**Robot transfer units for a packing line: a set of three**

**Who needs it and why**
- An integrator equips one customer's packing hall. Three robots must each travel along a line to serve several stations.
- The set is three linear tracks with their arms: a stand and an overhead track, each with a six-axis cobot, and a floor track with a four-axis palletizer.
- Lengths and heights change with each site. The integrator also adds brackets and sensors on the spot.

**Volume and cost**
- 40 sets a year.
- Production cost about €90,000 a set. Tooling must pay back within the first year.

**Targets**
- Payload 10 kg on each arm; reach at least 1.1 m.
- Travel: stand 1.25 m, overhead 2.8 m, floor 2.8 m, at least.
- Track speed: 300 mm/s for the cobots, 400 mm/s for the palletizer.
- Each cobot carriage takes 5,000 N downward.
- Robot mounting face: stand 0.9 to 1.15 m above the floor; overhead at least 1.5 m; floor at most 130 mm.
- Floor space of the stand, without its arm: 2.4 x 0.95 m.
- Whole set at most 620 kg.

**Duty and environment**
- Two shifts, 20,000 hours, in a dry hall with cardboard dust.
- When power fails, every axis holds its position.

**Must fit**
- Tools: ISO 9409-1-50-4-M6, with 24 V at each tool, and air at 6 bar for the palletizer's gripper.
- Hall beam for the overhead unit: it runs along the track, with its underside 2,177 mm above the floor and four lengthwise slots, 10 mm wide and 50 mm apart, for M8 nuts.
- Fixed control cabinets, one per unit, supplied separately.

# The design

**What loads the tracks**

The stretched cobot sets the loads. Its 10 kg hangs 630 + 630 + 147 = 1,407 mm from the shoulder axis, which gives 98 N x 1.41 m = 138 N m. With the links' estimated masses this becomes about 300 N m. On rails 150 mm apart, two guide blocks share 300 / 0.15 = 2,000 N, or 1,000 N each. The 5,000 N case puts 1,250 N on each of four blocks.

**A frame that changes with the site**

A welded steel frame needs a new drawing and jig for each height, and its rail pads must be milled after welding. It also offers nothing to clamp a sensor to. Slotted aluminium profile is sawn to length and takes M8 nuts anywhere. The hall's beam already has 10 mm slots 50 mm apart, so I use that grid for both cobot tracks. Steel with the same walls would weigh 2.9 times as much, which the mass limit doesn't allow.

Both cobot beams are 200 x 100 mm. The overhead one hangs from three hangers 1,560 mm apart. Counting only its 4 mm skins, less the slots, I = 2 x 160 x 4 x 48² = 2.9 million mm⁴. With 5,000 N at mid-span it bends by less than 2 mm, at 33 MPa. Hangers of 355 mm bring its carriage face to 1,670 mm above the floor.

The stand has three columns of 635 mm on foot beams 800 mm long. Feet 345 mm either side of the middle resist about 193 kg x 9.81 x 0.345 = 650 N m, against the arm's 300 N m. Hard stops can exceed this, so the feet must be anchored by their lugs; the anchors' pull is still to be worked out.

The floor unit needs a low deck, so its frame is a ladder of 20 mm grid profile, 60 mm high, on feet that raise it by 30 mm. Size 15 rails and a 9.53 mm deck bring the mounting face to 115.5 mm.

**Moving along three metres**

A ball screw of 25 mm diameter and 20 mm lead must turn at 900 rpm for 300 mm/s. Over 3.1 m it whips near 600 rpm, even clamped at both ends. A rack works, but its motor and gearbox, 8.2 kg, would ride on the carriage and feed through the chain. A toothed belt leaves them at the end of the beam and returns through the beam's hollow.

The cobot tracks share one belt module: an HTD 8M belt, 25 mm wide, on 26-tooth pulleys. The stepper gives 3.8 N m x 5 x 0.96 / 0.0331 m = 550 N at 433 rpm. Some 65 kg at 2 m/s² needs 130 N.

The floor deck is wide, so two 5M belts pull it near its edges through cross shafts from one gearbox. The servo gives 0.64 x 10 x 0.8 / 0.0127 = 400 N at 3,000 rpm. Each belt is tensioned to 550 N, so each pulley bearing carries 550 N. With a rating of 4.75 kN it lasts (4,750 / 550)³ x 10⁶ / (300 x 60) = 35,800 hours at full speed.

**Six joints in each cobot**

Each joint is a cartridge: a strain wave reducer with its own output bearing, a frameless motor, a brake, two encoders and a driver board. The harness runs through its middle. The larger power plug measures 17.7 mm over its corners, so the large cable tube has a bore of 18 mm.

| Axis | Needed at most, estimated | Motor through gear |
|---|---|---|
| 1, 2 | 300 N m | 3.65 x 121 x 0.77 = 340 N m |
| 3 | 123 N m | 1.5 x 121 x 0.77 = 140 N m |
| 4 to 6 | 16 N m | 0.58 x 101 x 0.77 = 45 N m |

The elbow is my main compromise. The next larger reducer doesn't fit its 144 mm seam. With the forearm level and 10 kg on it, the chosen gear runs above its rated torque, though below its limits for average and repeated peak torque.

**A palletizer that keeps its tool level**

With a drive in the elbow, a 2.3 kg servo and a 2.7 kg reducer would add 5 x 9.81 x 0.508 = 25 N m to the lower arm's axis. I put both arm drives at the shoulder. A crank and a bowed link move the upper arm, and two rods with a bell crank keep the wrist level.

Each shoulder drive gives 1.27 x 161 x 0.8 = 164 N m. The lower arm needs an estimated 127 N m, which a spring balancer cuts to 77. The spring starts at (270 - 161) mm x 3.4 N/mm = 370 N. The price of the linkage is that the two arm angles limit each other, and the controller must enforce this.

**Processes for forty sets**

A mould of some €8,000 for the shoulder cap would serve 160 caps a year and add €50 to each. So the caps are printed in PA12, which needs no tooling.

The cobot housings and forearms are sand-cast in A356 with 4.5 to 6 mm walls, then machined at their seats. One shoulder pattern serves 160 castings a year. The palletizer has one of each large piece per set, so these are milled from 6061 plate and bolted together; pockets get corner radii for the cutter. Trays are 5052 sheet, laser-cut and folded. Shafts and pins are turned from steel.

**Bought parts and cables**

Rails, belts, pulleys, bearings, reducers, motors, encoders and energy chains are bought. The cobot tracks' guide blocks have wipers, and the floor track's pulley bearings and the palletizer's reducers are sealed against cardboard dust. Each chain starts at a keyed plug for the cabinet's cable. The cobots run on 48 V. Four servo leads, an air hose and a tool lead rise through the palletizer's hollow swing reducer.

**Assembly and service**

The frame comes first, then rails, blocks, pulley ends and belts. Jack screws at the carriage tension the belts without moving a pulley. Each cobot joint is built on the bench, found by a dowel, and held by radial screws under an elastic band. Two screws release a cap and expose the driver board. On the palletizer, the linkage is pinned before the balancer goes on.

**Check against the brief**

- **Payload:** to be tested, because of the elbow gear. If its life falls short, the elbow needs a wider seam and the next larger reducer.
- **Reach:** met, for 1,100 mm. The cobots reach 1,260 mm to the wrist; the palletizer reaches about 1,270 mm to its tool axis within its linked limits.
- **Travel:** met, with 1,400, 3,120 and 3,199 mm between stops for the 1,250, 2,800 and 2,800 asked. The sensors take about 10 mm from each end of the cobot tracks and 30 mm from each end of the floor track.
- **Speed:** met by the motor speeds above.
- **5,000 N:** to be tested. On paper the beam's 33 MPa stays below its yield of 170, and the blocks' 1,250 N below a static rating of over 30 kN; the slot nuts and gussets need a proof load.
- **Mounting faces:** met, at 1,009 (900 to 1,150 asked), 1,670 (1,500 or more) and 115.5 mm (130 or less).
- **Stand's floor space:** met, at about 2.14 x 0.83 m of 2.4 x 0.95 m, with the cable carrier at its outer end.
- **Mass:** to be weighed. The estimate is 505 kg, and a sum over all pieces may come to 550 kg.
- **20,000 hours:** to be tested. The floor pulleys' bearings pass; the elbow gear is the doubt, and its life must be worked out from the cycle's mean torque and speed.
- **Cardboard dust:** to be tested; the floor track's guide blocks must be ordered with wipers.
- **Holding without power:** to be tested. On paper the cobot brakes hold 6 x 121 = 726 N m at the shoulder and 2 x 121 = 242 N m at the elbow. The tracks and the palletizer have braked motors. Ratings must be confirmed for 16 / 101 = 0.16 N m at axes 4 to 6 and 127 / 161 = 0.8 N m at the palletizer's lower arm, should its spring fail.
- **Tool faces, 24 V and air:** met, by four M6 on 50 mm, 24 V at 1 A on the cobots and 2 A on the palletizer, and a 6 mm hose for 6 bar.
- **Hall beam:** met; the hangers end at 1,822 + 355 = 2,177 mm, and their gussets fit its slots with four rows of M8 nuts 50 mm apart.
- **Changes on site:** met by sawing, drilling and tapping other lengths, with new belts, rails and chains to suit.
- **Cost:** not costed, and the casting patterns' payback in the first year isn't shown; both need quotes. Shared belt modules, printed caps, sawn profile and milled palletizer pieces serve it.

The cobots have no hard stops in their joints. Safety zones in the controllers must keep the arms off beams, trays and each other.

design.py (build123d, millimetres) builds the pieces and their assembly, and ends with product, the parts list, where each made piece names the folder of its shop programs. Its other words: bodies: what moves as one, the first standing still; joins: how the copies of a body hold; joints: a tree, each at 0 in the pose drawn; stops: copies that meet at the end of a range; loops: pins that close a linkage; couples: gears, screws, belts and cables; followers: pushed along until they touch; springs: their two ends; cables: drawn only; order: each copy with the way it comes from, and how far; show: about six seconds of the product at work; stands: false if it is held, hung or bolted down; mounted: what a wall, door or bench holds; slings: cloth or cord fast to two bodies; carries: the load of its use; yearly: how many are made in a year; spec: the ratings, loads, sizes and flows of such a product; drives: what moves each axis; tools: tool points with their payload; tolerances: datums, sizes and fits that matter, by piece. Part 1 of 6:

FILE: design.py
"""Robot transfer units in T-slot aluminium: a stand and a ceiling track with six-axis cobots, and a floor track with a palletizer."""

import math
from collections import defaultdict, namedtuple
from functools import cache

from build123d import *


# ---------------------------------------------------------------- sizes: fasteners
PITCH = {2.5: 0.45, 3: 0.5, 4: 0.7, 5: 0.8, 6: 1, 8: 1.25, 10: 1.5, 12: 1, 18: 1, 20: 2.5, 25: 1.5}  # M12, M18 and M25 are the fine threads of sockets and sensors
CLEAR = {3: 3.4, 4: 4.5, 5: 5.5, 6: 6.6, 8: 9, 10: 11}
HEAD = {3: 5.5, 4: 7, 5: 8.5, 6: 10, 8: 13}  # ISO 4762
COUNTERBORE = {3: 6.5, 4: 8, 5: 9.5, 6: 11, 8: 14.5}
SINK = 2.24  # ISO 10642 head, in diameters
LEAD_IN = 0.5
SLIP = 0.06  # play of a pilot, off the shaft
K6, N7, P9 = 0.009, -0.01, -0.02  # a bearing's journal, its seat, and a key's seat, from their nominal sizes
TIGHT = 0.03  # interference of a press fit
WASHERS = {5: (5.3, 10, 1), 8: (8.4, 16, 1.6)}  # ISO 7089
SNAP_RINGS = {25: (23.9, 1.2, 3, 4.4), 20: (19, 1.2, 2.6, 4), 10: (9.6, 1, 1.8, 3.3)}  # DIN 471: groove, thickness, width, height of the lugs
GROMMET_HOLE, TERMINAL_T, LOCK_WASHER_T = 10, 0.8, 0.6

# ---------------------------------------------------------------- sizes: framing
Series = namedtuple("Series", "grid slot lip cavity flank depth wall port corner")
HEAVY = Series(grid=50, slot=10, lip=4, cavity=20, flank=9, depth=14, wall=4, port=8.5, corner=3)
LIGHT = Series(grid=20, slot=6, lip=1.8, cavity=10, flank=3.8, depth=5.8, wall=1.8, port=4.2, corner=1.5)
GRID = HEAVY.grid
HALF = GRID / 2
CAP = 4
GUSSET, GUSSET_WIDTH, GUSSET_LEG, GUSSET_WEB = 100, 98, 8, 9
GUSSET_HOLES = (HALF, 3 * HALF)
PORT_GRIP = 12  # a screw reaches this far into a slot

# stand version
COLUMN_PITCH, COLUMN_LENGTH = 850, 635
FOOT_BEAM_LENGTH, FOOT_BEAM_Z, FOOT_X = 800, 100, 345
FOOT_PLATE_D, FOOT_PLATE_T, FOOT_D, FOOT_STUD, FOOT_LUG = 104, 20, 135, 20, 88
FOOT_THREAD = (39, 119)  # the stud reaches into the beam
SPAN = COLUMN_PITCH - 2 * GRID
COLUMN_Z = FOOT_BEAM_Z + 2 * GRID
STAND_BEAM_Z = COLUMN_Z + COLUMN_LENGTH
STAND_LENGTH = 2 * COLUMN_PITCH + 2 * GRID
BRACE_Z = 685
STAND_OUTRIGGER, STAND_OUTRIGGER_PITCH = 200, 740
STAND_CARRIAGE = 275  # from the beam's middle

# ceiling version, in its own frame: the stand's, turned over about x
CEILING_AT = (-1020, 215, 1722)
CEILING_LENGTH, CEILING_CARRIAGE = 3520, -140
HANGER_LENGTH, HANGER_PITCH = 355, 1560
CEILING_OUTRIGGER, CEILING_OUTRIGGER_PITCH = 240, 1580
POST_LENGTH, TRAY_ARM_LENGTH = 178, 150

# trays and chains
SHEET, BEND_R = 1.9, 2
BRACKET_T, BRACKET_R = 4.76, 5
Tray = namedtuple("Tray", "length width inner outer")
STAND_TRAY = Tray(length=2 * STAND_OUTRIGGER_PITCH + 2 * GRID, width=150, inner=50, outer=70)
LONG_TRAY, SHORT_TRAY = (Tray(length, width=117, inner=70, outer=120) for length in (1475, 885))  # under the ceiling; they meet behind the middle post
STAND_TRAY_X, CEILING_TRAY_X = 150, 153
TRAY_SCREW_X = 12
Chain = namedtuple("Chain", "width height rise fixed moving pitch wall screw")  # fixed, moving: straight runs from the bend
TOW_ARM, TOW_WALL, TOW_ARM_X, TOW_ARM_LENGTH, TOW_ARM_Y = 31.75, 3.175, 50, 248, -132
TOW_SCREWS_X = (75, 125)
TOW_PLATE_T, TOW_PLATE_LENGTH = 6.35, 280
TOW_BRACKET_Y, TOW_BRACKET_WIDTH, TOW_BRACKET_X, TOW_BRACKET_DROP = -115, 70, 145, 42
STAND_CHAIN = Chain(width=112, height=45, rise=102 + TOW_ARM + TOW_PLATE_T - SHEET, fixed=1130, moving=515, pitch=56, wall=4, screw=8)
CEILING_CHAIN = Chain(width=75, height=34, rise=POST_LENGTH - GRID * 2 + TOW_BRACKET_DROP - SHEET - 34, fixed=775, moving=915, pitch=46, wall=4, screw=8)
STAND_CHAIN_X, CEILING_CHAIN_X, CHAIN_HOLE = 237, 215, 20
SUPPLY_W, FLOOR_SUPPLY_W, SUPPLY_L, SUPPLY_H, SUPPLY_HOLE, SUPPLY_SEAT = 32, 48, 53, 30, 30, 6

# ---------------------------------------------------------------- sizes: belt module (z = 0 on the beam's rail face)
RAIL_X, RAIL_W, RAIL_H, RAIL_SEAT, RAIL_PITCH = 3 * HALF, 23, 22, 13, 180  # size 25 profile rail; every third hole is drawn
BLOCK_W, BLOCK_L, BLOCK_TOP, BLOCK_HOLES, BLOCK_Y = 48, 84, 40, 35, 108
PLATE_W, PLATE_L, PLATE_T = 280, 300, 12
PLATE_TOP = BLOCK_TOP + PLATE_T
ADAPTER, ADAPTER_T, ADAPTER_HOLES = 225, 22, (150, 196)
END_PLATE_W, END_PLATE_T = 78, 12
HOUSING_W, HOUSING_L, HOUSING_TOP, POCKET_W, POCKET_H, POCKET_DEPTH = 50, 84, 21, 30, 84, 77
HOUSING_GROOVE, SIGHT_HOLE_Z = (8, 4), 14
PULLEY_Z, PULLEY_Y = -26, 40  # axis: below the rail face, and from the end plate
Pulley = namedtuple("Pulley", "teeth pitch d groove flange_d bore key key_to hub_d hub_l")  # groove: width and depth
HTD_8M = Pulley(teeth=26, pitch=8, d=64.8, groove=(5.6, 3.6), flange_d=70, bore=25, key=8, key_to=14.7, hub_d=28.4, hub_l=POCKET_W)
PULLEY_D, TOOTH_GROOVE = HTD_8M.d, HTD_8M.groove
BELT_W, BELT_T = 25, 2.4
BELT_Z = PULLEY_Z + PULLEY_D / 2
SHAFT_D, SHAFT_BORE, SHAFT_END = 25, 14, 25
KEY_W, KEY_H, KEY_L, KEY_SEAT = 8, 5, 22, 9.5  # DIN 6885 low form
COVER_D, COVER_T, COVER_HOLES, COVER_RECESS = 76, 3, 43, 34
FRAME_SIZE, FRAME_HOLES, FLANGE_NECK, FLANGE_T, GEARBOX_PILOT = 110, 88.9, 15, 10, 55.5  # NEMA 42
GEARBOX_D, GEARBOX_L, GEARBOX_RATIO, MOTOR_L = 102, 112, 5, 82
HOLDER, HOLDER_Y, HOLDER_LOCK, CLAMP_T, CLAMP_HOLES = 50, 102, 18, 4.76, (38, 30)
TAKE_UP, JACK_L, JACK_DROP = 6, 20, 19
STRIKER = (44, 12.7, 25.4)
STRIKER_HOLES = 26
BUMPER_W, BUMPER_L, BUMPER_H, BUMPER_IN, SENSOR_Z = 70, 32, 46, 50, 27
BUMPER_HEEL, BUMPER_SEAT, SENSOR_L = 11, 14.5, 36

# ---------------------------------------------------------------- sizes: cobot
BASE_H, BASE_R, BASE_FLOOR, BASE_PCD, BASE_OPENING, PLUG_Z = 115, 100, 12, 150, 110, 32
UPPER_ARM, FOREARM, TOOL_LENGTH = 630, 630, 52
TUBE_D, TUBE_WALL, TUBE_SEAT, TUBE_LAP, LOWER_CONE, UPPER_CONE = 120.65, 3.175, 115, 25, 78, 44
CAST_WALL, CAST_STOCK, CAST_DRAFT, CAP_WALL, CAP_SLANT = 5, 2.5, 1.2, 2.5, 17
GAP, SOCKET, RADIAL_Z, BAND_W, BAND_T = 0.5, 18, 10, 16, 2  # at each seam: half the gap, spigot depth, screw row, band
CLOSE_FIT, DOWEL_D, DOWEL_L, DOWEL_Z, DOWEL_IN = 0.04, 4, 8, 4.5, 5  # a dowel in each spigot finds a slot in the socket's rim
BAND_STRETCH = 2  # mm, on the diameter
BEZEL, BEZEL_SEAT = (30, 20, 9), 3  # round the tool socket
STAND_POSE = (-4, -37, -100, 2, -42, 0)
CEILING_POSE = (10, -38, 14, 18, 55, 0)
COBOT_RANGE = (360, 125, 160, 360, 360, 360)
TOOL_PCD, TOOL_PILOT = 50, 31.5  # ISO 9409-1-50-4-M6
BEARINGS = {"6805": (25, 37, 7, 28.8), "6804": (20, 32, 7, 23.8), "6802": (15, 24, 5, 17.9), "6000NR": (10, 26, 8, 17), "32004": (20, 42, 15, 30)}  # bore, outside, width, inner ring


class Drive(namedtuple("Drive", "name motor seam spigot play seal radial radials case case_l case_pcd case_m case_n out out_pcd out_m wave "
                                "stator rotor stack wire bearing tube_bearing brake_d brake_l board ratio rated peak speed")):
    """One size of cobot joint, along z from its seam into its housing. motor: the size whose motor, brake and encoders it takes."""

    can_z = property(lambda s: REDUCER_Z + s.case_l)
    can_d = property(lambda s: s.stator + 8)
    shaft_d = property(lambda s: BEARINGS[s.bearing][0])
    tube = property(lambda s: BEARINGS[s.tube_bearing][0])
    floor_z = property(lambda s: s.can_z + 1 + BEARINGS[s.bearing][2])
    stator_z = property(lambda s: s.floor_z + 5)
    lead_z = property(lambda s: s.stator_z + s.stack + WINDING_ROOM / 2)
    shield_z = property(lambda s: s.stator_z + s.stack + WINDING_ROOM)
    brake_z = property(lambda s: s.shield_z + SHIELD_T)
    carrier_z = property(lambda s: s.brake_z + s.brake_l)
    shaft_end = property(lambda s: s.carrier_z + 1 + HUB_GRIP)
    board_z = property(lambda s: s.carrier_z + CARRIER_H)
    ring_z = property(lambda s: s.board_z - ENCODER_GAP - ENCODER_T)
    tube_bearing_z = property(lambda s: s.ring_z - 0.5 - BEARINGS[s.tube_bearing][2])
    tube_end = property(lambda s: s.board_z + BOARD_T + ENCODER_GAP + ENCODER_HUB)


# the inside of the joints
REDUCER_Z, CAN_FLANGE, WEB_T, WINDING_ROOM, SHIELD_T, CARRIER_D, CARRIER_T, CARRIER_H = 8, 5, 9, 11, 10, 58, 2, 18
END_FLOAT, LEAD_NOTCH_D, LEAD_NOTCH_DEPTH, SENSOR_WAY, CABLE_TUBE_WALL, CABLE_TUBE_Z = 0.1, 22, 5, (8, 4), 1, 2
ENCODER_D, ENCODER_T, ENCODER_HUB, HUB_GRIP, HEAD_R, ENCODER_GAP = 35, 1.7, 8, 5, 13.5, 1.3  # iC-MU150 heads, 0.9 high and 0.4 from their rings
Board = namedtuple("Board", "name d flats plug_r motor_r plug_h wire")  # where the plugs and the motor's plug stand, how high the power plugs are, and their wires
BOARD_BORE, BOARD_T, BOARD_PCD, TOOL_BOARD_Z, MOTOR_PLUG_PEG = 21, 1.6, 50, 56, (4.8, 8.2, 1.8)
LARGE_BOARD = Board("Large driver board", d=104, flats=104, plug_r=42, motor_r=45, plug_h=22, wire=4.5)  # an XT60 plug, 17.7 over its corners, passes a bore of 18
SMALL_BOARD = Board("Driver board", d=86, flats=79, plug_r=34, motor_r=39, plug_h=14, wire=3)  # an XT30 plug, 11.4 over its corners, passes a bore of 13
TOOL_BOARD = Board("Tool board", d=66, flats=66, plug_r=27, motor_r=0, plug_h=7, wire=4)
LARGE = Drive("Large", "Large", seam=194, spigot=174, play=0.07, seal=4, radial=5, radials=12, case=170, case_l=57, case_pcd=158, case_m=6, case_n=12, out=142, out_pcd=122, out_m=8, wave=100,
              stator=104, rotor=62, stack=36, wire=3.5, bearing="6805", tube_bearing="6804", brake_d=80, brake_l=28, board=LARGE_BOARD, ratio=120, rated=340, peak=500, speed=120)
MEDIUM = Drive("Medium", "Medium", seam=144, spigot=126, play=0.06, seal=4, radial=5, radials=10, case=110, case_l=39, case_pcd=102, case_m=4, case_n=12, out=90, out_pcd=77, out_m=6, wave=62,
               stator=85, rotor=52, stack=26, wire=2.5, bearing="6805", tube_bearing="6804", brake_d=70, brake_l=18, board=LARGE_BOARD, ratio=120, rated=140, peak=210, speed=180)
SMALL = Drive("Small", "Small", seam=100, spigot=85, play=0.05, seal=3, radial=4, radials=6, case=80, case_l=32, case_pcd=74, case_m=3, case_n=6, out=64, out_pcd=54, out_m=4, wave=42,
              stator=58, rotor=34, stack=22, wire=2, bearing="6804", tube_bearing="6802", brake_d=58, brake_l=13, board=SMALL_BOARD, ratio=100, rated=45, peak=70, speed=225)
# axis 4 has the wrist's motor, and a gear whose bearing carries the forearm
ROLL_DRIVE = SMALL._replace(name="Roll", seam=112, spigot=96, radial=5, radials=10, case=90, case_pcd=84, case_n=12, out=72, out_pcd=62, out_m=5, wave=48)

# T-shaped housings: barrel along z, branch along x; the cap lies on a slanted rim
Shell = namedtuple("Shell", "name drive mate belly branch_z branch_l rim_z rim_r blend", defaults=[0])
SHOULDER = Shell("Shoulder housing", LARGE, LARGE, belly=99, branch_z=120, branch_l=117, rim_z=197, rim_r=97)
ELBOW = Shell("Elbow housing", MEDIUM, MEDIUM, belly=76, branch_z=83, branch_l=94, rim_z=150, rim_r=70)
ROLL = Shell("Roll housing", ROLL_DRIVE, MEDIUM, belly=61, branch_z=96, branch_l=106, rim_z=154, rim_r=60, blend=8)
WRIST = Shell("Wrist housing", SMALL, SMALL, belly=58, branch_z=95, branch_l=84, rim_z=141, rim_r=57, blend=10)
# caps, in tiers: rows of height over the rim, shift toward the branch, radius
SHOULDER_CAP = [((0, 0, 97), (18, 2, 94), (34, 4, 87)), ((34, 4, 80), (56, 5, 75), (73, 6, 62), (80, 6, 46))]
ELBOW_CAP = [((0, 0, 70), (16, 3, 66), (32, 6, 59), (44, 8, 49), (49, 9, 36))]
ROLL_CAP = [((0, 0, 60), (18, 3, 57), (36, 6, 51), (49, 8, 42), (54, 9, 30))]
WRIST_CAP = [((0, 0, 57), (14, 2, 54), (28, 5, 48), (39, 7, 38), (44, 8, 25))]
COCKPIT_CAP = [((0, 0, 57), (24, 3, 54), (48, 7, 49), (66, 10, 42), (74, 11, 30))]
CAP_SCREW_IN, CAP_SEAT, CAP_SCOOP = 11, 5, 0.4  # the hollows over the screws widen so much for each mm of height
# leads and plugs, in degrees round the joint; of each pair the first is for power and the second for signals
TUBE_PLUGS_AT, BRANCH_PLUGS_AT, BRANCH_LEADS_AT = (90, 120), (270, 240), 330
MOTOR_LEAD_AT, BRAKE_LEAD_AT, SENSOR_LEAD_AT, TOOL_PLUGS_AT = 30, 150, 210, dict(bus=240, tool=120, keypad=0)
PLUG_H, CONTACT_H, SIGNAL_D, FEED_D, CABLE_BEND = 9, 4, 5, 5.5, 3.2  # bends are in diameters
FOREARM_OFFSET, FOREARM_WALL = WRIST.branch_z + WRIST.branch_l, 4.5
# forearm: rows of distance from the elbow, sideways shift, lean, radius
FOREARM_ROWS = ((160, 1, 2, 53), (215, -8, 16, 48), (275, -35, 31, 43), (335, -76, 36, 41), (395, -120, 33, 40), (450, -155, 26, 40), (497, -174, 11, 43))

# ---------------------------------------------------------------- sizes: floor track (z = 0 on the floor)
FLOOR_AT, DECK_Y = (1027, 2577, 0), -522
CELL = LIGHT.grid
RUNG_PITCH, RUNGS, SHOE_W, SHOE_SEAT = 384, 9, 25, 11
LADDER_L, LADDER_W, LADDER_Z = (RUNGS + 1) * RUNG_PITCH + SHOE_W, 436, 30
SIDE_X, RUNG_L, RUNG_TOP, LADDER_TOP = (LADDER_W - CELL) / 2, LADDER_W - 2 * CELL, LADDER_Z + 2 * CELL, LADDER_Z + 3 * CELL
PORTS_Z = [LADDER_Z + (k + 0.5) * CELL for k in range(3)]
SHOE = ((0, 93), (9, 93, 2), (39, 5, 2), (39, 0), (0, 0), (-34, 24), (-34, LADDER_Z), (0, LADDER_Z))  # outward from the ladder's side, and up
MEMBER_T, MEMBER_LOW, MEMBER_TOP = 12, 28, 94
STOP_W, STOP_T, STOP_LOW, STOP_TOP = 17.462, 12.7, 52, 126
BUFFER_D, BUFFER_L, BUFFER_Z = 20, 30, 112  # a pair takes the carriage from full speed, with the drive pushing, in 10 mm
SMALL_RAIL_W, SMALL_RAIL_H, SMALL_RAIL_SEAT, SMALL_RAIL_PITCH = 15, 10, 5.5, 240  # MGN15; every sixth hole is drawn
SMALL_BLOCK_W, SMALL_BLOCK_L, SMALL_BLOCK_TOP, SMALL_BLOCK_HOLES = 32, 59, 16, 25
DECK_W, DECK_L, DECK_T, DECK_Z = 452, 630, 9.53, LADDER_TOP + SMALL_BLOCK_TOP
HTD_5M = Pulley(teeth=16, pitch=5, d=24.3, groove=(3.4, 2.3), flange_d=28, bore=10, key=3, key_to=6.4, hub_d=14, hub_l=20)
TWIN_X, TWIN_D, TWIN_GROOVE, TWIN_W, TWIN_T = 179, HTD_5M.d, HTD_5M.groove, 15, 1.5  # two belts, each tensioned to 550 N, which stretches it by 14.5
GRIP_W, GRIP_L, PAD_T, JAW_T, GRIP_HOLES, GRIP_Y, GRIP_TAKE_UP = 36, 50, 7.94, 12.7, (25, 34), 240, 12
JACK_BLOCK_L, JACK_BLOCK_H, JACK_BLOCK_GAP, FLOOR_JACK_DROP, FLOOR_JACK_L = 19.05, 22.225, 10.7, 16, 40
AXLE_Y, AXLE_Z = 30, DECK_Z - PAD_T - TWIN_D / 2
STOP_RING_D, STOP_RING_T, STOP_RING_Z = 28.7, 0.8, 5.8  # the ring of a 6000 NR bearing
YOKE_W, YOKE_L, YOKE_LOW, YOKE_HIGH, YOKE_POCKET_H, YOKE_POCKET_DEPTH, YOKE_SCREW_AT = HTD_5M.hub_l + 2 * STOP_RING_Z, 48, -28, 19, 34, 45, (9, -23)
JOURNAL_D, JOURNAL_L, JOURNAL_TIP, JOURNAL_KEY, JOURNAL_KEY_L, CROSS_SHAFT_D = HTD_5M.bore, 28, 3, HTD_5M.key, 12, 25.4
TWIN_STACK = HTD_5M.hub_l + 2 * BEARINGS["6000NR"][2]
DRIVE_PLATE, DRIVE_BODY, DRIVE_Z, DRIVE_INPUT_Z, DRIVE_BELL, DRIVE_PINION = (120, 6, 78), (62, 46, 72), -4, -12, 28, 40.5
# The striker passes over the upright sensor, which switches 30 before the buffers
FLOOR_SENSOR_X, FLOOR_SENSOR_IN, FLOOR_SENSOR_GAP, FLOOR_STRIKER_IN, LADDER_EARTH_Z = 100, 60, 5, 34, 82
SENSOR_BRACKET_W, SENSOR_BRACKET_T, SENSOR_BRACKET_R, SENSOR_BRACKET_Z, SENSOR_BRACKET_LEG = 32, 3.04, 4, 50, 28
TROUGH, TROUGH_Y = Tray(length=1830, width=70, inner=34, outer=34), (-815, 1015)
FLOOR_CHAIN = Chain(width=44, height=30, rise=98, fixed=2685, moving=1270, pitch=100, wall=3, screw=5)
FLOOR_CHAIN_X, FLOOR_BEND_Y = -7, 1020
FLOOR_CHAIN_LEADS = {-3: (6.5, 6.5, 6, 6.5, 6.5), 3: (5, 5, 5, 5, 5)}  # two layers: motor cables and air hose, encoder cables and tool lead

# ---------------------------------------------------------------- sizes: palletizer
PALLETIZER_AT = (28, -55, DECK_T)
FOOT_HOLES, FOOT_T, FOOT_EAR, DRUM_R, DRUM_H = (260, 240), 14, 25, 98, 68
TUNNEL_X, TUNNEL_W, TUNNEL_H, WAY_D, WAY_Z = -155, 90, 56, 32, 25
BOX_L, BOX_H, BOX_WALL, BOX_LID_T, BOX_STEP, BOX_WELL_H = 51, 150, 7, 3.04, 27, 54
HOOD, HOOD_FLANGE, HOOD_HOLES, HOOD_INSERT = (60, 40, 20), (78, 40, 3), (70, 30), (56, 30, 10)  # large enough for its contacts
NECK_R, TABLE_R, TABLE_Z, TABLE_TOP, SKIRT_R, SKIRT_TOP = 80, 145, 113, 128, 118, 175
STOOL_AT, STOOL_D, STOOL_H, STOOL_PILOT, STOOL_BORE, STOOL_PCD = (-41, -41), 48, 75, 28, 24, 36
# The linkage, in its own plane: x forward, y up, z across, toward the U motor
AXIS_L = Vector(100, 355)
LOWER_LINK, UPPER_LINK = Vector(0, 508), Vector(565, 0)
CRANK, REAR_LEVER, FRONT_LEVER = Vector(-188, 17), Vector(-118, 58), Vector(165, 97)  # the levelling rod stays 19 degrees or more off its dead points
TRUNNION, SPRING_PIN = Vector(-244, -21), 78  # from axis L; the pin lies on the line to the trunnion
SADDLE = ((24, SKIRT_TOP), (93, SKIRT_TOP), (145, 250), (24, 250))
CHEEK_Z, CHEEK_T, CHEEK_R, CHEEK_TOE = 72, 30, 76, 61
ARM_Z, FORK_Z, PRONG_Z, LUG_T, LINK_Z, LINK_T, CRANK_T, TONGUE_Z = 34, 35, 50, 9, 36, 18, 19, 18
ARM_BACK, ARM_FRONT, HUB_R, CRANK_R, EYE_R, PANEL, EDGE_R = -15, 55, 55, 97, 24, 3, 4
ROD_T, ROD_W, BELL_T, LINK_GAP, PIN_FLOAT, PIN_TIP, SPACER_D = 9.53, 24, 19.05, 1, 0.2, 3.5, 36
SPIGOTS = {20: (12, 8), 16: (12, 8), 12: (9, 6)}  # a pin's spigot: the depth of its seat, and the screw that draws it home
ELBOW_JOURNAL, TRUNNION_SEAT, TRUNNION_COLLAR = 25, 11.98, 2
S_RANGE, L_RANGE, U_RANGE = (-180, 180), (-45, 90), (-15, 120)
# the axes' end stops
STOP_PAD = (20, 12, 8)
NOSE_R, NOSE_W, NOSE_RELIEF, PAWL_Y, PAWL_L, PAWL_SWING, PAWL_HEAD_R, PAWL_DEPTH, PEG_D, PEG_L = 153, 28, 11, 83, 40, 30, 10, STOP_PAD[1], 12, 20
HORN_AT, HORN_W, HORN_R, HORN_PAD_R, STOP_LUG_Z = 283, 20, 66, 73, (-31, -9)
NOTCH, NOTCH_R, NOTCH_PAD_R, CRANK_STOP_X, CRANK_STOP_T = (150, 330), 76, 88, 1, 30
AXIS_T, WRIST_FLOOR, WRIST_NEAR, WRIST_FAR, TOOL_PLATE_D, TOOL_PLATE_T = Vector(107, -68), 30, 44, -66, 84, 16
BALANCER_D, BALANCER_WALL, BALANCER_ENDS, BALANCER_Z = 120.65, 9.525, (-84, 98), (LUG_T + LINK_GAP) / 2 - PRONG_Z
PISTON_Z, PISTON_T, PISTON_ROD_D, LID_T, LID_PILOT, WEAR_BAND = -77, 10, 15.875, 10, 4, (4, 1.55)
PISTON_ROD_GROUND_D = 15.81  # f7 with its 0.02 of hard chrome
SPRING_D, SPRING_WIRE, SPRING_COILS, SPRING_FREE = 98, 6.5, 7, 270  # 3.4 N/mm: 370 to 675 N, 345 to 625 MPa
CLEVIS_PIN, CLEVIS_W, CLEVIS_SLOT, CLEVIS_L, CLEVIS_NOSE, ROD_THREAD_IN, ROD_THREAD_L = 10, 20, (10.2, 20), 40, 12, 15, 25  # DIN 71752 G 10 x 20
BUSHES = {25: (28, 14.1), 20: (23, 15.9), 16: (18, 9.1), 10: (12, 8.1), PISTON_ROD_D: (19.05, 11.8)}  # bore: outside, and length under the flange
BUSH_FLANGE = 0.9
LEADS, LEAD_PCD, ARM_WAY_D = {"L": 8, "T": 8, "air": 6, "S": 8, "U": 8, "tool": 5}, 19, 20  # round axis S
AIR_COUPLING_ENDS, AIR_BORE = (-9, 8), 4
BAR, BAR_X, BAR_LOW = 38.1, -113, 153

Servo = namedtuple("Servo", "name frame length pilot pcd m shaft shaft_l cap_d cap_l watts torque grams")
SERVO_FLANGE = 8
ARM_SERVO = Servo("Arm servo", frame=80, length=70, pilot=70, pcd=90, m=6, shaft=14, shaft_l=30, cap_d=34, cap_l=16, watts=400, torque=1.27, grams=2300)
WRIST_SERVO = Servo("Wrist servo", frame=40, length=76, pilot=30, pcd=46, m=3, shaft=8, shaft_l=25, cap_d=24, cap_l=10, watts=100, torque=0.32, grams=600)
FLOOR_SERVO = Servo("Floor servo", frame=60, length=98, pilot=50, pcd=70, m=5, shaft=14, shaft_l=30, cap_d=44, cap_l=12, watts=200, torque=0.64, grams=1400)
# Reducers with their main bearings: z = 0 on the wall that carries them, the output above
Reducer = namedtuple("Reducer", "name kind flange pcd m count pilot pilot_l out out_pcd out_m nose bore servo motor_at ratio rated peak speed grams")
REDUCER_FLANGE, REDUCER_L, NOSE_L = 16, CHEEK_Z - PRONG_Z, 3
SWING = Reducer("Swing reducer", "hollow cycloidal", flange=190, pcd=174, m=6, count=12, pilot=152, pilot_l=26, out=144, out_pcd=100, out_m=8, nose=48, bore=WAY_D,
                servo=ARM_SERVO, motor_at=(*STOOL_AT, TABLE_TOP + STOOL_H - DRUM_H), ratio=201, rated=200, peak=500, speed=140, grams=6200)
LIFT = Reducer("Arm reducer", "cycloidal", flange=128, pcd=116, m=5, count=12, pilot=102, pilot_l=18, out=94, out_pcd=70, out_m=8, nose=40, bore=0,
               servo=ARM_SERVO, motor_at=(0, 0, -CHEEK_T), ratio=161, rated=160, peak=400, speed=140, grams=2700)
TWIST = Reducer("Wrist reducer", "strain wave", flange=88, pcd=74, m=4, count=6, pilot=60, pilot_l=12, out=54, out_pcd=22, out_m=4, nose=12, bore=0,
                servo=WRIST_SERVO, motor_at=(0, 0, -WRIST_FLOOR), ratio=50, rated=7, peak=23, speed=300, grams=750)


# ================================================================ features that many pieces share
UP, DOWN = (Align.CENTER, Align.CENTER, Align.MIN), (Align.CENTER, Align.CENTER, Align.MAX)
X, Y, Z = Vector(1, 0, 0), Vector(0, 1, 0), Vector(0, 0, 1)
HERE, FLIP = Location(), Rot(180, 0, 0)
SIDES = (-1, 1)
Bore = namedtuple("Bore", "at along d depth kind sink")  # kind: "drill", "flat" (counterbore), "tap" or "fit"


def seat(origin, z=Z, x=None):
    """The place at origin whose z points out of the work."""
    return Plane(origin, x_dir=x, z_dir=z).location


def circle_of(count, pcd, z=0, start=0):
    return [Rot(0, 0, start + 360 * k / count) * Pos(pcd / 2, 0, z) for k in range(count)]


def corners(w, h, z=0):
    return [Pos(i * w / 2, j * h / 2, z) for i in SIDES for j in SIDES]


def spokes(count, r, z, start=30):
    """Places round a cylinder that look outward."""
    return [Rot(0, 0, start + 360 * k / count) * seat((r, 0, z), X, Y) for k in range(count)]


def polar(r, angle, z=0, lane=0):
    return (Rot(0, 0, angle) * Pos(r, lane, z)).position


def under(places):
    return [place * FLIP for place in places]


def sunk(places, depth):
    return [place * Pos(0, 0, -depth) for place in places]


def within(frame, places):
    return [frame * place for place in places]


def holes(p, places, d, depth, kind="drill", sink=0):
    """Holes down from each place. They are noted on the builder, for the programs and the list of threads."""
    with Locations(*places):
        Cylinder(d / 2, depth, align=DOWN, mode=Mode.SUBTRACT)
        if sink:
            Cone(d / 2, sink / 2, (sink - d) / 2, align=DOWN, mode=Mode.SUBTRACT)
    p.bores = getattr(p, "bores", []) + [Bore(place.position, -Plane(place).z_dir, d, depth, kind, sink) for place in places]


def tapped(p, places, m, depth):
    holes(p, places, m, depth, "tap")


def counterbored(p, places, m, depth, head_depth):
    holes(p, places, COUNTERBORE[m], head_depth, "flat")
    holes(p, sunk(places, head_depth), CLEAR[m], depth - head_depth)


def countersunk(p, places, m, depth):
    holes(p, places, CLEAR[m], depth, sink=SINK * m + 0.4)


def outline(points, plane=Plane.XY):
    """A sketch through corners (u, v) or (u, v, radius)."""
    with BuildSketch() as s:
        flat = [q[:2] for q in points]
        clockwise = sum(a[0] * b[1] - a[1] * b[0] for a, b in zip(flat, flat[1:] + flat[:1])) < 0
        Polygon(*(flat[::-1] if clockwise else flat), align=None)
        for u, v, r in (q for q in points if len(q) == 3):
            fillet(s.vertices().sort_by_distance((u, v, 0))[0], r)
    return plane * s.sketch


def turned(p, *points):
    """Revolves corners (r, z) or (r, z, chamfer) about z, and notes the profile for the lathe."""
    p.profile = []
    for before, corner, after in zip(points[-1:] + points[:-1], points, points[1:] + points[:1]):
        at = Vector(corner[:2])
        ends = [at + (Vector(q[:2]) - at).normalized() * corner[2] for q in (before, after)] if len(corner) == 3 else [at]
        p.profile += [(q.X, q.Y) for q in ends]
    revolve(outline(p.profile, Plane.XZ), Axis.Z)


def finished(p, **notes):
    part = p.part
    part.bores, part.profile = getattr(p, "bores", []), getattr(p, "profile", None)
    vars(part).update(notes)
    return part


def ring(bore, d, height, z=0):
    with BuildPart() as p:
        turned(p, (bore / 2, z), (d / 2, z), (d / 2, z + height), (bore / 2, z + height))
    return finished(p)


# ================================================================ standard parts
@cache
def make_screw(standard, m, length):
    with BuildPart() as p:
        Cylinder(m / 2, length, align=DOWN)
        if standard == "ISO4762":
            Cylinder(HEAD[m] / 2, m, align=UP)
        elif standard == "ISO7380":
            Cone(0.875 * m, 0.45 * m, 0.55 * m, align=UP)
        elif standard == "ISO10642":
            Cone(m / 2, SINK * m / 2, (SINK - 1) * m / 2, align=DOWN)
        with BuildSketch(p.faces().sort_by(Axis.Z)[-1]):
            RegularPolygon((0.4 if standard == "ISO4762" else 0.3) * m, 6, major_radius=False)
        extrude(amount=-0.45 * m, mode=Mode.SUBTRACT)
    return finished(p)


def bearing_seat(number):
    return BEARINGS[number][1] + N7


def make_inner_ring(number):
    bore, _, width, shoulder = BEARINGS[number]
    return ring(bore, shoulder, width)


def make_outer_ring(number):
    _, d, width, shoulder = BEARINGS[number]
    r, low, high = d / 2, STOP_RING_Z, STOP_RING_Z + STOP_RING_T
    stop_ring = [(r, low), (STOP_RING_D / 2, low), (STOP_RING_D / 2, high), (r, high)] if number.endswith("NR") else []
    with BuildPart() as p:
        turned(p, (shoulder / 2 + 0.1, 0), (r, 0), *stop_ring, (r, width), (shoulder / 2 + 0.1, width))
    return finished(p)


def make_snap_ring(shaft):
    groove, t, width, lug = SNAP_RINGS[shaft]
    r = groove / 2
    lugs = [Rot(0, 0, i * math.degrees(0.7 * lug / r)) * Pos(r + lug / 2 + 0.1, 0, t) for i in SIDES]
    with BuildPart() as p:
        turned(p, (r, 0), (r + width, 0), (r + width, t), (r, t))
        with Locations(*lugs):
            Cylinder(lug / 2 - 0.1, t, align=DOWN)
        holes(p, lugs, 0.45 * lug, t)
        with Locations((r, 0, 0)):
            Box(2 * lug, 0.4 * lug, 3 * t, mode=Mode.SUBTRACT)
    return finished(p)


def ring_groove(shaft, r, z):
    """Corners of the groove for a snap ring that bears upward on z, in a shaft of radius r; they run upward."""
    groove, t, _, _ = SNAP_RINGS[shaft]
    return [(r, z - t - 0.1), (groove / 2, z - t - 0.1), (groove / 2, z), (r, z)]


def make_dowel(d, length):
    with BuildPart() as p:
        Cylinder(d / 2, length, align=UP)
    return finished(p)


def make_grommet(hole):
    r, bore = hole / 2, 0.4 * hole
    with BuildPart() as p:
        turned(p, (bore, -3.5), (r + 0.1, -3.5), (r + 0.1, 0), (r + 1.5, 0), (r + 1.5, 1.5), (bore, 1.5))
    return finished(p)


def make_ring_terminal():
    """Its lead leaves along x."""
    with BuildPart() as p:
        turned(p, (2.65, 0), (5, 0), (5, TERMINAL_T), (2.65, TERMINAL_T))
        for start, height in ((4, TERMINAL_T), (7, 4)):
            with Locations((start, 0, 0)):
                Box(14 - start, 4, height, align=(Align.MIN, Align.CENTER, Align.MIN))
    return finished(p)


def make_hammer_nut(m, s=HEAVY):
    """Drops into a slot that runs along x, and catches under its lips after a quarter turn."""
    height = s.depth - s.lip - s.grid / 25
    with BuildPart() as p:
        turned(p, (0, 0), (s.cavity / 2 - 0.5, 0), (s.cavity / 2 - 0.5, s.lip - s.flank), (s.slot / 2, -height), (0, -height))
        Box(s.slot - 0.2, s.cavity, 2 * height, mode=Mode.INTERSECT)
        tapped(p, [HERE], m, height)
    return finished(p)


# ================================================================ framing
def cells(count, s):
    return [(k - (count - 1) / 2) * s.grid for k in range(count)]


def ports(nx, ny, z=0, s=HEAVY):
    return [Pos(x, y, z) for x in cells(nx, s) for y in cells(ny, s)]


@cache
def slot_section(nx, ny, s=HEAVY):
    """The section of a T-slot profile of nx by ny cells, with a screw port in each cell."""
    w, h = nx * s.grid / 2, ny * s.grid / 2
    flank = [(s.slot / 2, 1), (s.slot / 2, -s.lip), (s.cavity / 2, -s.lip), (s.cavity / 2, -s.flank), (s.slot / 2, -s.depth)]
    slot = outline(flank + [(-u, v) for u, v in flank[::-1]])
    neck = (s.grid - s.cavity) / 2 - s.wall

    def arm(face):
        return [(s.depth, face - s.depth - s.wall / 2), (neck, face - s.flank - s.wall / 2), (neck, face - s.wall)]

    def half_void(at_end):
        sideways = [(v, u) for u, v in arm(s.grid)[::-1]] if at_end else [((s.grid - s.wall) / 2, s.depth)]
        quarter = (sideways + [(s.depth, s.depth)] if ny > 1 else []) + arm(h)
        return [(u, -v) for u, v in quarter[::-1]] + quarter

    voids = [outline([(x + u, v) for u, v in half_void(k == nx - 2)] + [(x - u, -v) for u, v in half_void(k == 0)]) for k, x in enumerate(cells(nx - 1, s))]
    mouths = [Pos(x, j * h) * Rot(0, 0, 90 - 90 * j) for x in cells(nx, s) for j in SIDES] + [Pos(i * w, y) * Rot(0, 0, -90 * i) for y in cells(ny, s) for i in SIDES]
    with BuildSketch() as section:
        RectangleRounded(2 * w, 2 * h, s.corner)
        add([mouth * slot for mouth in mouths] + voids, mode=Mode.SUBTRACT)
        with Locations(*ports(nx, ny, 0, s)):
            Circle(s.port / 2, mode=Mode.SUBTRACT)
        if s is HEAVY:
            with Locations(*corners(2 * w - neck - s.wall, 2 * h - neck - s.wall)):
                Rectangle(neck - s.wall, neck - s.wall, mode=Mode.SUBTRACT)
    return section.sketch


def profile(nx, ny, length, screw=0):
    """A cut length along z. With screw, its ports are counterbored for through screws of that length."""
    with BuildPart() as p:
        extrude(slot_section(nx, ny), length)
        if screw:
            holes(p, ports(nx, ny, length), COUNTERBORE[8], length - screw + PORT_GRIP, "flat")
    return finished(p)


def beam(length):
    with BuildPart() as p:
        extrude(slot_section(4, 2), length)
        tapped(p, ports(2, 2, length) + under(ports(2, 2)), 10, 22)
    return finished(p)


def make_stand_beam():
    return beam(STAND_LENGTH)


def make_ceiling_beam():
    return beam(CEILING_LENGTH)


def make_foot_beam():
    with BuildPart() as p:
        extrude(slot_section(2, 2), FOOT_BEAM_LENGTH)
        holes(p, [seat((0, -GRID, FOOT_BEAM_LENGTH / 2 + i * FOOT_X), -Y) for i in SIDES], FOOT_STUD + 1, HEAVY.wall)  # room for the studs
    return finished(p)


def make_column():
    return profile(2, 2, COLUMN_LENGTH)


def make_tie():
    return profile(2, 1, SPAN)


def make_brace():
    return profile(1, 1, SPAN)


def make_hanger():
    return profile(4, 2, HANGER_LENGTH)


def make_stringer():
    return profile(2, 1, CEILING_OUTRIGGER_PITCH - 2 * GRID)


def make_stand_outrigger():
    return profile(2, 1, STAND_OUTRIGGER, screw=200)


def make_ceiling_outrigger():
    return profile(2, 1, CEILING_OUTRIGGER, screw=200)


def make_post():
    return profile(2, 1, POST_LENGTH, screw=180)


def make_tray_arm():
    return profile(2, 1, TRAY_ARM_LENGTH, screw=150)


def gusset_seats(distances, height):
    """Places over a gusset's two legs, which lie along x and z."""
    return ([seat((d, j * HALF, height), Z, X) for d in distances for j in SIDES], [seat((height, j * HALF, d), X, Z) for d in distances for j in SIDES])


def make_gusset():
    leg, toe = GUSSET_LEG, GUSSET - GUSSET_LEG + 1
    with BuildPart() as p:
        extrude(outline([(0, 0, 1), (GUSSET, 0, 1), (GUSSET, leg, 2), (toe, leg), (leg, toe), (leg, GUSSET, 2), (0, GUSSET, 1)], Plane.XZ), GUSSET_WIDTH / 2, both=True)
        extrude(outline([(leg, leg, 3), (toe - GUSSET_WEB, leg, 2), (leg, toe - GUSSET_WEB, 2)], Plane.XZ), GUSSET_WIDTH / 2, both=True, mode=Mode.SUBTRACT)
        for places in gusset_seats(GUSSET_HOLES, toe):
            counterbored(p, places, 8, toe, toe - leg)
    return finished(p)


def make_small_gusset():
    with BuildPart() as p:
        extrude(outline([(0, 0, 1), (GRID, 0), (GRID, 2), (2, GRID), (0, GRID)], Plane.XZ), GUSSET_WIDTH / 2, both=True)
        for places in gusset_seats([HALF], GRID):
            counterbored(p, places, 8, GRID, GRID - GUSSET_LEG)
    return finished(p)


CONNECTOR_SCREWS = [seat((18, 0, -1), Z, X), seat((-1, 0, 18), X, Z)]


def make_slot_connector():
    """An inside corner connector: its legs lie in the slots of two faces that meet along y."""
    s = HEAVY
    with BuildPart() as p:
        extrude(outline([(-s.flank, -s.flank), (30, -s.flank), (30, -1), (-1, -1), (-1, 30), (-s.flank, 30)], Plane.XZ), s.slot / 2 - 0.2, both=True)
        with Locations(seat((17, 0, -s.lip), Z, X), seat((-s.lip, 0, 17), X, Z)):
            Box(26, s.cavity - 1, s.flank - s.lip, align=DOWN)
        tapped(p, CONNECTOR_SCREWS, 6, s.flank - 1)
    return finished(p)


def make_end_cap(nx, ny):
    """Its four pegs press into the profile's corner voids."""
    neck = (GRID - HEAVY.cavity) / 2 - HEAVY.wall
    with BuildPart() as p:
        with BuildSketch():
            RectangleRounded(nx * GRID, ny * GRID, HEAVY.corner)
        extrude(amount=CAP)
        with Locations(*corners(nx * GRID - neck - HEAVY.wall, ny * GRID - neck - HEAVY.wall)):
            Box(neck - HEAVY.wall, neck - HEAVY.wall, 10, align=DOWN)
    return finished(p)


def foot_lock(r):
    """The place of the set screw that locks a levelled stud"""
    return [seat((0, -r, FOOT_PLATE_T / 2), -Y)]


def make_foot_plate():
    with BuildPart() as p:
        turned(p, (0, 0), (FOOT_PLATE_D / 2, 0, 1), (FOOT_PLATE_D / 2, FOOT_PLATE_T, 2), (0, FOOT_PLATE_T))
        counterbored(p, corners(GRID, GRID, FOOT_PLATE_T), 8, FOOT_PLATE_T, FOOT_PLATE_T - GUSSET_LEG)
        tapped(p, [Pos(0, 0, FOOT_PLATE_T)], FOOT_STUD, FOOT_PLATE_T)
        holes(p, foot_lock(FOOT_PLATE_D / 2), 8.2, FOOT_PLATE_D / 4)
        tapped(p, foot_lock(FOOT_PLATE_D / 4), 8, FOOT_PLATE_D / 4 - FOOT_STUD / 2 + 1)
    return finished(p)


def make_foot_disc():
    with BuildPart() as p:
        with BuildSketch(Plane.XZ):
            with BuildLine():
                Polyline((16, 27), (0, 27), (0, 0), (FOOT_D / 2, 0), (FOOT_D / 2, 5))
                RadiusArc((16, 27), (FOOT_D / 2, 5), 90)
            make_face()
        revolve()
        with BuildSketch():  # the lug for a floor anchor
            with Locations((0, FOOT_LUG / 2)):
                SlotCenterToCenter(FOOT_LUG, 30, rotation=90)
        extrude(amount=5)
        holes(p, [Pos(0, FOOT_LUG, 5)], CLEAR[10], 5)
    return finished(p)


def make_foot_stud():
    with BuildPart() as p:
        with BuildSketch(Plane.XY.offset(27)):
            RegularPolygon(12, 6, major_radius=False)
        extrude(amount=12)
        with Locations((0, 0, FOOT_THREAD[0])):
            Cylinder(FOOT_STUD / 2, FOOT_THREAD[1] - FOOT_THREAD[0], align=UP)
    return finished(p)


# ---------------------------------------------------------------- trays and chains
def tray(t, screws, m):
    """A channel along y; x = 0 is the outside of its inner wall."""
    r, s = BEND_R, SHEET
    with BuildPart() as p:
        section = [(0, t.inner), (0, 0, r + s), (t.width, 0, r + s), (t.width, t.outer), (t.width - s, t.outer), (t.width - s, s, r), (s, s, r), (s, t.inner)]
        extrude(outline(section, Plane.XZ), t.length / 2, both=True)
        holes(p, screws, CLEAR[m], s)
    return finished(p)


STAND_BEND_Y = STAND_CARRIAGE + TOW_ARM_Y + TOW_ARM / 2 - TOW_PLATE_LENGTH + STAND_CHAIN.moving
STAND_CHAIN = STAND_CHAIN._replace(fixed=STAND_BEND_Y + STAND_OUTRIGGER_PITCH - HALF + CHAIN_HOLE)
STAND_TRAY_SCREWS = [Pos(TRAY_SCREW_X, k * STAND_OUTRIGGER_PITCH + j * HALF, SHEET) for k in (-1, 0, 1) for j in SIDES]
STAND_CHAIN_SCREWS = [Pos(STAND_CHAIN_X - STAND_TRAY_X + i * HALF, HALF - STAND_OUTRIGGER_PITCH, SHEET) for i in SIDES]
CEILING_BEND_Y = CEILING_CARRIAGE - PLATE_L / 2 + CEILING_CHAIN.moving
LONG_TRAY_SCREWS, SHORT_TRAY_SCREWS = ([seat((TRAY_SCREW_X, k * (t.length / 2 - 80), SHEET), Z, Y) for k in (-1, 0, 1)] for t in (LONG_TRAY, SHORT_TRAY))
CEILING_CHAIN_SCREWS = [seat((CEILING_CHAIN_X - CEILING_TRAY_X, CEILING_CHAIN.fixed - CEILING_BEND_Y - SHORT_TRAY.length / 2 - k * CHAIN_HOLE, SHEET), Z, Y) for k in (1, 2)]
STAND_SUPPLY_SCREW = [Pos(STAND_CHAIN_X - STAND_TRAY_X, HALF - STAND_OUTRIGGER_PITCH - CHAIN_HOLE - SUPPLY_HOLE, SHEET)]
CEILING_SUPPLY_SCREW = [Pos(0, CHAIN_HOLE + SUPPLY_HOLE) * CEILING_CHAIN_SCREWS[0]]


def make_stand_tray():
    return tray(STAND_TRAY, STAND_TRAY_SCREWS + STAND_CHAIN_SCREWS + STAND_SUPPLY_SCREW, 8)


def make_long_tray():
    return tray(LONG_TRAY, LONG_TRAY_SCREWS, 8)


def make_short_tray():
    return tray(SHORT_TRAY, SHORT_TRAY_SCREWS + CEILING_CHAIN_SCREWS + CEILING_SUPPLY_SCREW, 8)


def chain(c, fixed_holes, moving_holes, sag=None):
    """A closed energy chain. It lies on z = 0, bends at y = 0, and both runs point to -y. sag: (y, rise) along an upper run that glides on the lower one.
    Its links are drawn as one grooved band"""
    low, radius = c.height / 2, c.rise / 2
    upper = sag or [(0, c.rise), (-c.moving, c.rise)]
    joints = [Pos(-y, low) for y in range(c.pitch // 2, int(c.fixed) - c.pitch, c.pitch)]
    joints += [Pos(y, low + a[1]) for a, b in zip(upper, upper[1:]) if a[1] == b[1] for y in range(int(a[0]) - c.pitch // 2, int(b[0]) + c.pitch, -c.pitch)]
    joints += [Pos(0, low + radius) * Rot(0, 0, angle) * Pos(0, -radius) for angle in (30, 70, 110, 150)]

    def band(half, past=0):
        line = upper[:-1] + [(upper[-1][0] - past, upper[-1][1])]
        run = outline([(y, low + z - half) for y, z in line] + [(y, low + z + half) for y, z in line[::-1]])
        with BuildSketch(Plane.YZ) as s:
            with Locations((0, low + radius)):
                Circle(radius + half)
                Circle(radius - half, mode=Mode.SUBTRACT)
                Rectangle(2 * c.rise, 2 * c.rise, align=(Align.MAX, Align.CENTER), mode=Mode.SUBTRACT)
            with Locations((0, low)):
                Rectangle(c.fixed + past, 2 * half, align=(Align.MAX, Align.CENTER))
            add(run)
            if not past:
                with Locations(*[joint * Pos(0, k * half) for joint in joints for k in SIDES]):
                    Rectangle(2, c.wall, mode=Mode.SUBTRACT)
        return s.sketch

    with BuildPart() as p:
        extrude(band(low), c.width / 2, dir=X, both=True)
        extrude(band(low - c.wall, 1), c.width / 2 - c.wall, dir=X, both=True, mode=Mode.SUBTRACT)
        counterbored(p, fixed_holes, c.screw, c.height, c.height - c.wall)
        counterbored(p, moving_holes, 4, c.height, c.height - c.wall)
    return finished(p)


def make_stand_chain():
    c = STAND_CHAIN
    return chain(c, [Pos(i * HALF, CHAIN_HOLE - c.fixed, c.height) for i in SIDES], [Pos(i * HALF, CHAIN_HOLE - c.moving, c.rise + c.height) for i in SIDES])


def make_ceiling_chain():
    c = CEILING_CHAIN
    return chain(c, [Pos(0, k * CHAIN_HOLE - c.fixed, c.height) for k in (1, 2)], under([Pos(i * HALF, CHAIN_HOLE - c.moving, c.rise) for i in SIDES]))


def make_supply_plug(width):
    """The keyed inlet for the cabinet's cable, at a chain's fixed end"""
    with BuildPart() as p:
        with BuildSketch(Plane.XZ.offset(1)), Locations((0, SUPPLY_H / 2)):
            RectangleRounded(width, SUPPLY_H, 4)
        extrude(amount=SUPPLY_L - 1)
        counterbored(p, [Pos(0, -SUPPLY_HOLE, SUPPLY_H)], 6, SUPPLY_H, SUPPLY_H - SUPPLY_SEAT)
        with BuildSketch(Plane.XZ.offset(SUPPLY_L)):
            with Locations((0, SUPPLY_H / 2)):
                RectangleRounded(width - 5, SUPPLY_H - 5, 2)
            Rectangle(3, 10, mode=Mode.SUBTRACT)
        extrude(amount=-14, mode=Mode.SUBTRACT)
    return finished(p)


TOW_PLATE_SCREWS = [Pos(i * 40, 0) * FLIP for i in SIDES]

TOW_ARM_SCREWS = {6: [Pos(x, 0) for x in TOW_SCREWS_X], 4: within(Pos(STAND_CHAIN_X, 0), TOW_PLATE_SCREWS)}


def make_tow_arm():
    """Square tube along x, in the carriage's x. Each screw clamps one wall, and its head passes through the other."""
    with BuildPart() as p:
        with BuildSketch(Plane.YZ.offset(TOW_ARM_X)):
            Rectangle(TOW_ARM, TOW_ARM)
            Rectangle(TOW_ARM - 2 * TOW_WALL, TOW_ARM - 2 * TOW_WALL, mode=Mode.SUBTRACT)
        extrude(amount=TOW_ARM_LENGTH)
        for m, places in TOW_ARM_SCREWS.items():
            holes(p, [place * Pos(0, 0, TOW_ARM / 2) for place in places], COUNTERBORE[m], TOW_WALL)
            holes(p, [place * Pos(0, 0, TOW_ARM / 2) for place in under(places)], CLEAR[m], TOW_WALL)
    return finished(p)


def make_tube_plug():
    with BuildPart() as p:
        Box(TOW_ARM, TOW_ARM, CAP, align=UP)
        Box(TOW_ARM - 2 * TOW_WALL, TOW_ARM - 2 * TOW_WALL, 10, align=DOWN)
    return finished(p)


TOW_PLATE_CHAIN = [Pos(i * HALF, TOW_ARM / 2 - TOW_PLATE_LENGTH + CHAIN_HOLE, TOW_PLATE_T) for i in SIDES]


def make_tow_plate():
    with BuildPart() as p:  # under the chain's moving end
        with BuildSketch(), Locations((0, (TOW_ARM - TOW_PLATE_LENGTH) / 2)):
            RectangleRounded(STAND_CHAIN.width - 6, TOW_PLATE_LENGTH, 4)
        extrude(amount=TOW_PLATE_T)
        tapped(p, TOW_PLATE_SCREWS + TOW_PLATE_CHAIN, 4, TOW_PLATE_T)
    return finished(p)


TOW_BRACKET_SCREWS = [Pos(TOW_SCREWS_X[1], TOW_BRACKET_Y + j * (TOW_BRACKET_Y - TOW_ARM_Y), PLATE_TOP + BRACKET_T) for j in SIDES]
TOW_BRACKET_CHAIN = [Pos(CEILING_CHAIN_X + i * HALF, CHAIN_HOLE - PLATE_L / 2, -TOW_BRACKET_DROP) for i in SIDES]
TOW_BRACKET_ENDS = (TOW_SCREWS_X[1] - 12, CEILING_CHAIN_X + CEILING_CHAIN.width / 2)


def make_tow_bracket():
    """A Z from the ceiling carriage's face up over the tray's wall, in the carriage's frame."""
    t, r, x, (start, end), low = BRACKET_T, BRACKET_R, TOW_BRACKET_X, TOW_BRACKET_ENDS, -TOW_BRACKET_DROP
    section = [(start, PLATE_TOP), (x, PLATE_TOP, r), (x, low - t, r + t), (end, low - t), (end, low), (x + t, low, r), (x + t, PLATE_TOP + t, r + t), (start, PLATE_TOP + t)]
    with BuildPart() as p:
        extrude(outline(section, Plane.XZ.offset(-TOW_BRACKET_Y)), TOW_BRACKET_WIDTH / 2, both=True)
        holes(p, TOW_BRACKET_SCREWS, CLEAR[6], t)
        tapped(p, TOW_BRACKET_CHAIN, 4, t)
    return finished(p)


# ================================================================ belt module
def rail_holes(length, pitch):
    count = int((length - 40) // pitch) + 1
    return [(k - (count - 1) / 2) * pitch for k in range(count)]


def rail_section(w, h, play=0):
    """A profile rail with its waist, across x and up z."""
    side = [(w / 2 + play, 0), (w / 2 + play, 0.35 * h + play), (0.38 * w + play, 0.5 * h + play), (0.38 * w + play, 0.65 * h - play), (w / 2 + play, 0.8 * h - play), (w / 2 + play, h + play)]
    return outline(side + [(-u, v) for u, v in side[::-1]], Plane.XZ)


def make_rail(length):
    with BuildPart() as p:
        extrude(rail_section(RAIL_W, RAIL_H), length / 2, both=True)
        counterbored(p, [Pos(0, y, RAIL_H) for y in rail_holes(length, RAIL_PITCH)], 6, RAIL_H, RAIL_H - RAIL_SEAT)
    return finished(p)


def make_guide_block():
    with BuildPart() as p:
        with Locations((0, 0, BLOCK_TOP)):
            Box(BLOCK_W, BLOCK_L - 26, BLOCK_TOP - 5.5, align=DOWN)
        with Locations((0, 0, BLOCK_TOP - 1)):
            Box(BLOCK_W - 2, BLOCK_L, BLOCK_TOP - 6.5, align=DOWN)  # ball returns and wipers
        extrude(rail_section(RAIL_W, RAIL_H, 0.04), BLOCK_L, both=True, mode=Mode.SUBTRACT)
        tapped(p, corners(BLOCK_HOLES, BLOCK_HOLES, BLOCK_TOP), 6, 8)
    return finished(p)


BLOCKS = corners(2 * RAIL_X, 2 * BLOCK_Y)
BLOCK_SCREWS = [block * hole for block in BLOCKS for hole in corners(BLOCK_HOLES, BLOCK_HOLES, PLATE_TOP)]
STRIKER_Y = (PLATE_L - STRIKER[1]) / 2
STRIKER_SCREWS = corners(STRIKER_HOLES, 2 * STRIKER_Y - 4, PLATE_TOP)
HOLDER_SCREWS = [Pos(0, j * (HOLDER_Y + HOLDER_LOCK)) for j in SIDES]


def base_screws(z=0):
    return circle_of(4, BASE_PCD, z, 45)


def base_dowels(z=0):
    return circle_of(2, BASE_PCD, z)


def make_carriage_plate():
    with BuildPart() as p:
        with BuildSketch(Plane.XY.offset(BLOCK_TOP)):
            RectangleRounded(PLATE_W, PLATE_L, 4)
        extrude(amount=PLATE_T)
        for width, depth in ((CLEAR[6] + 0.4, PLATE_T), (COUNTERBORE[6], 6.5)):  # the belt holders' slots
            with BuildSketch(Plane.XY.offset(PLATE_TOP)), Locations(*HOLDER_SCREWS):
                SlotCenterToCenter(TAKE_UP, width, rotation=90)
            extrude(amount=-depth, mode=Mode.SUBTRACT)
        counterbored(p, BLOCK_SCREWS + STRIKER_SCREWS, 6, PLATE_T, 6.5)
        tapped(p, corners(*ADAPTER_HOLES, PLATE_TOP), 8, PLATE_T)
        tapped(p, [Pos(x, TOW_ARM_Y, PLATE_TOP) for x in TOW_SCREWS_X] + [TOW_BRACKET_SCREWS[1] * Pos(0, 0, -BRACKET_T)], 6, PLATE_T)
        holes(p, base_screws(PLATE_TOP), CLEAR[8], PLATE_T)
        holes(p, base_dowels(PLATE_TOP), 6, PLATE_T, "fit")
    return finished(p)


def make_adapter():
    with BuildPart() as p:
        with BuildSketch():
            RectangleRounded(ADAPTER, ADAPTER, 20)
        extrude(amount=ADAPTER_T)
        fillet(p.edges().group_by(Axis.Z)[-1], 4)
        counterbored(p, corners(*ADAPTER_HOLES, ADAPTER_T), 8, ADAPTER_T, 13)
        counterbored(p, under(base_screws()), 8, ADAPTER_T, 9)
        holes(p, base_dowels(ADAPTER_T), 6, ADAPTER_T, "fit")
    return finished(p)


HOLDER_H = BLOCK_TOP - BELT_Z


def belt_channel(width, thickness, length):
    """Room for a belt's back, so that a clamp's halves close metal on metal."""
    Box(width + 1, length, thickness + 0.1, align=UP, mode=Mode.SUBTRACT)


def tooth_grooves(count, pitch, length, width, top):
    """A sketch of the grooves that take a belt's teeth."""
    with BuildSketch(Plane.XY.offset(top)) as s, GridLocations(0, pitch, 1, count):
        SlotCenterToCenter(length, width)
    return s.sketch


def make_belt_holder():
    """Holds one end of the belt. The jack screw in the striker pushes it inward to tension the belt, and a screw through the plate locks it."""
    with BuildPart() as p:
        Box(HOLDER, HOLDER, HOLDER_H, align=UP)
        counterbored(p, corners(*CLAMP_HOLES, HOLDER_H), 4, HOLDER_H, 8)
        tapped(p, [Pos(0, HOLDER_LOCK, HOLDER_H)], 6, 15)
        belt_channel(BELT_W, BELT_T, HOLDER)
    return finished(p)


def make_clamp_plate():
    with BuildPart() as p:
        with BuildSketch():
            RectangleRounded(HOLDER, HOLDER, 3)
        extrude(amount=CLAMP_T)
        extrude(tooth_grooves(5, HTD_8M.pitch, BELT_W, TOOTH_GROOVE[0], CLAMP_T), -TOOTH_GROOVE[1], mode=Mode.SUBTRACT)
        tapped(p, corners(*CLAMP_HOLES, CLAMP_T), 4, CLAMP_T)
    return finished(p)


def make_striker():
    with BuildPart() as p:
        Box(*STRIKER, align=DOWN)
        tapped(p, [Pos(i * STRIKER_HOLES / 2, -2) for i in SIDES], 6, 10)
        tapped(p, [seat((0, STRIKER[1] / 2, -JACK_DROP), Y)], 6, STRIKER[1])
    return finished(p)


BUMPER_SCREWS = [seat((i * HALF, 0, BUMPER_H), Z, Y) for i in SIDES]


def make_bumper():
    """Bridges the belt, stops the carriage and holds the end sensor. Its heels bear on the end plate."""
    with BuildPart() as p:
        Box(BUMPER_W, BUMPER_L, BUMPER_H, align=UP)
        with Locations((0, BUMPER_L / 2, 0)):
            Box(BUMPER_W, BUMPER_IN, BUMPER_HEEL, align=(Align.CENTER, Align.MAX, Align.MIN))
        Box(POCKET_W, 2 * BUMPER_IN, BELT_Z + BELT_T + 3, align=UP, mode=Mode.SUBTRACT)
        holes(p, BUMPER_SCREWS, WASHERS[8][1] + 0.5, BUMPER_SEAT, "flat")
        holes(p, sunk(BUMPER_SCREWS, BUMPER_SEAT), CLEAR[8], BUMPER_H - BUMPER_SEAT)
        tapped(p, [seat((0, -BUMPER_L / 2, SENSOR_Z), -Y)], 18, BUMPER_L)
    return finished(p)


def make_sensor(m, length):
    with BuildPart() as p:
        Cylinder(m / 2, length, align=UP)
    return finished(p)


def make_jam_nut(m, across, height):
    with BuildPart() as p:
        with BuildSketch():
            RegularPolygon(across / 2, 6, major_radius=False)
        extrude(amount=height)
        tapped(p, [Pos(0, 0, height)], m, height)
    return finished(p)


# The pieces of a belt end have their origin on the pulley's axis, which lies along x; the beam is toward +y.
HOUSING_LOW, HOUSING_HIGH = -2 * GRID - PULLEY_Z, HOUSING_TOP - PULLEY_Z
HOUSING_SCREWS = {8: [(0, HOUSING_LOW + 18)], 5: [(i * 18, HOUSING_HIGH - 7) for i in SIDES]}
HOUSING_HEADS = {8: 14, 5: 5}  # how deep they lie
SIGHT_HOLES = [seat((0, PULLEY_Y - HOUSING_L, k * SIGHT_HOLE_Z), -Y) for k in SIDES]  # for looking at the belt; screws close them
END_PLATE_SCREWS = [seat((i * HALF, PULLEY_Y, -GRID + j * HALF - PULLEY_Z), -Y) for i in SIDES for j in SIDES]
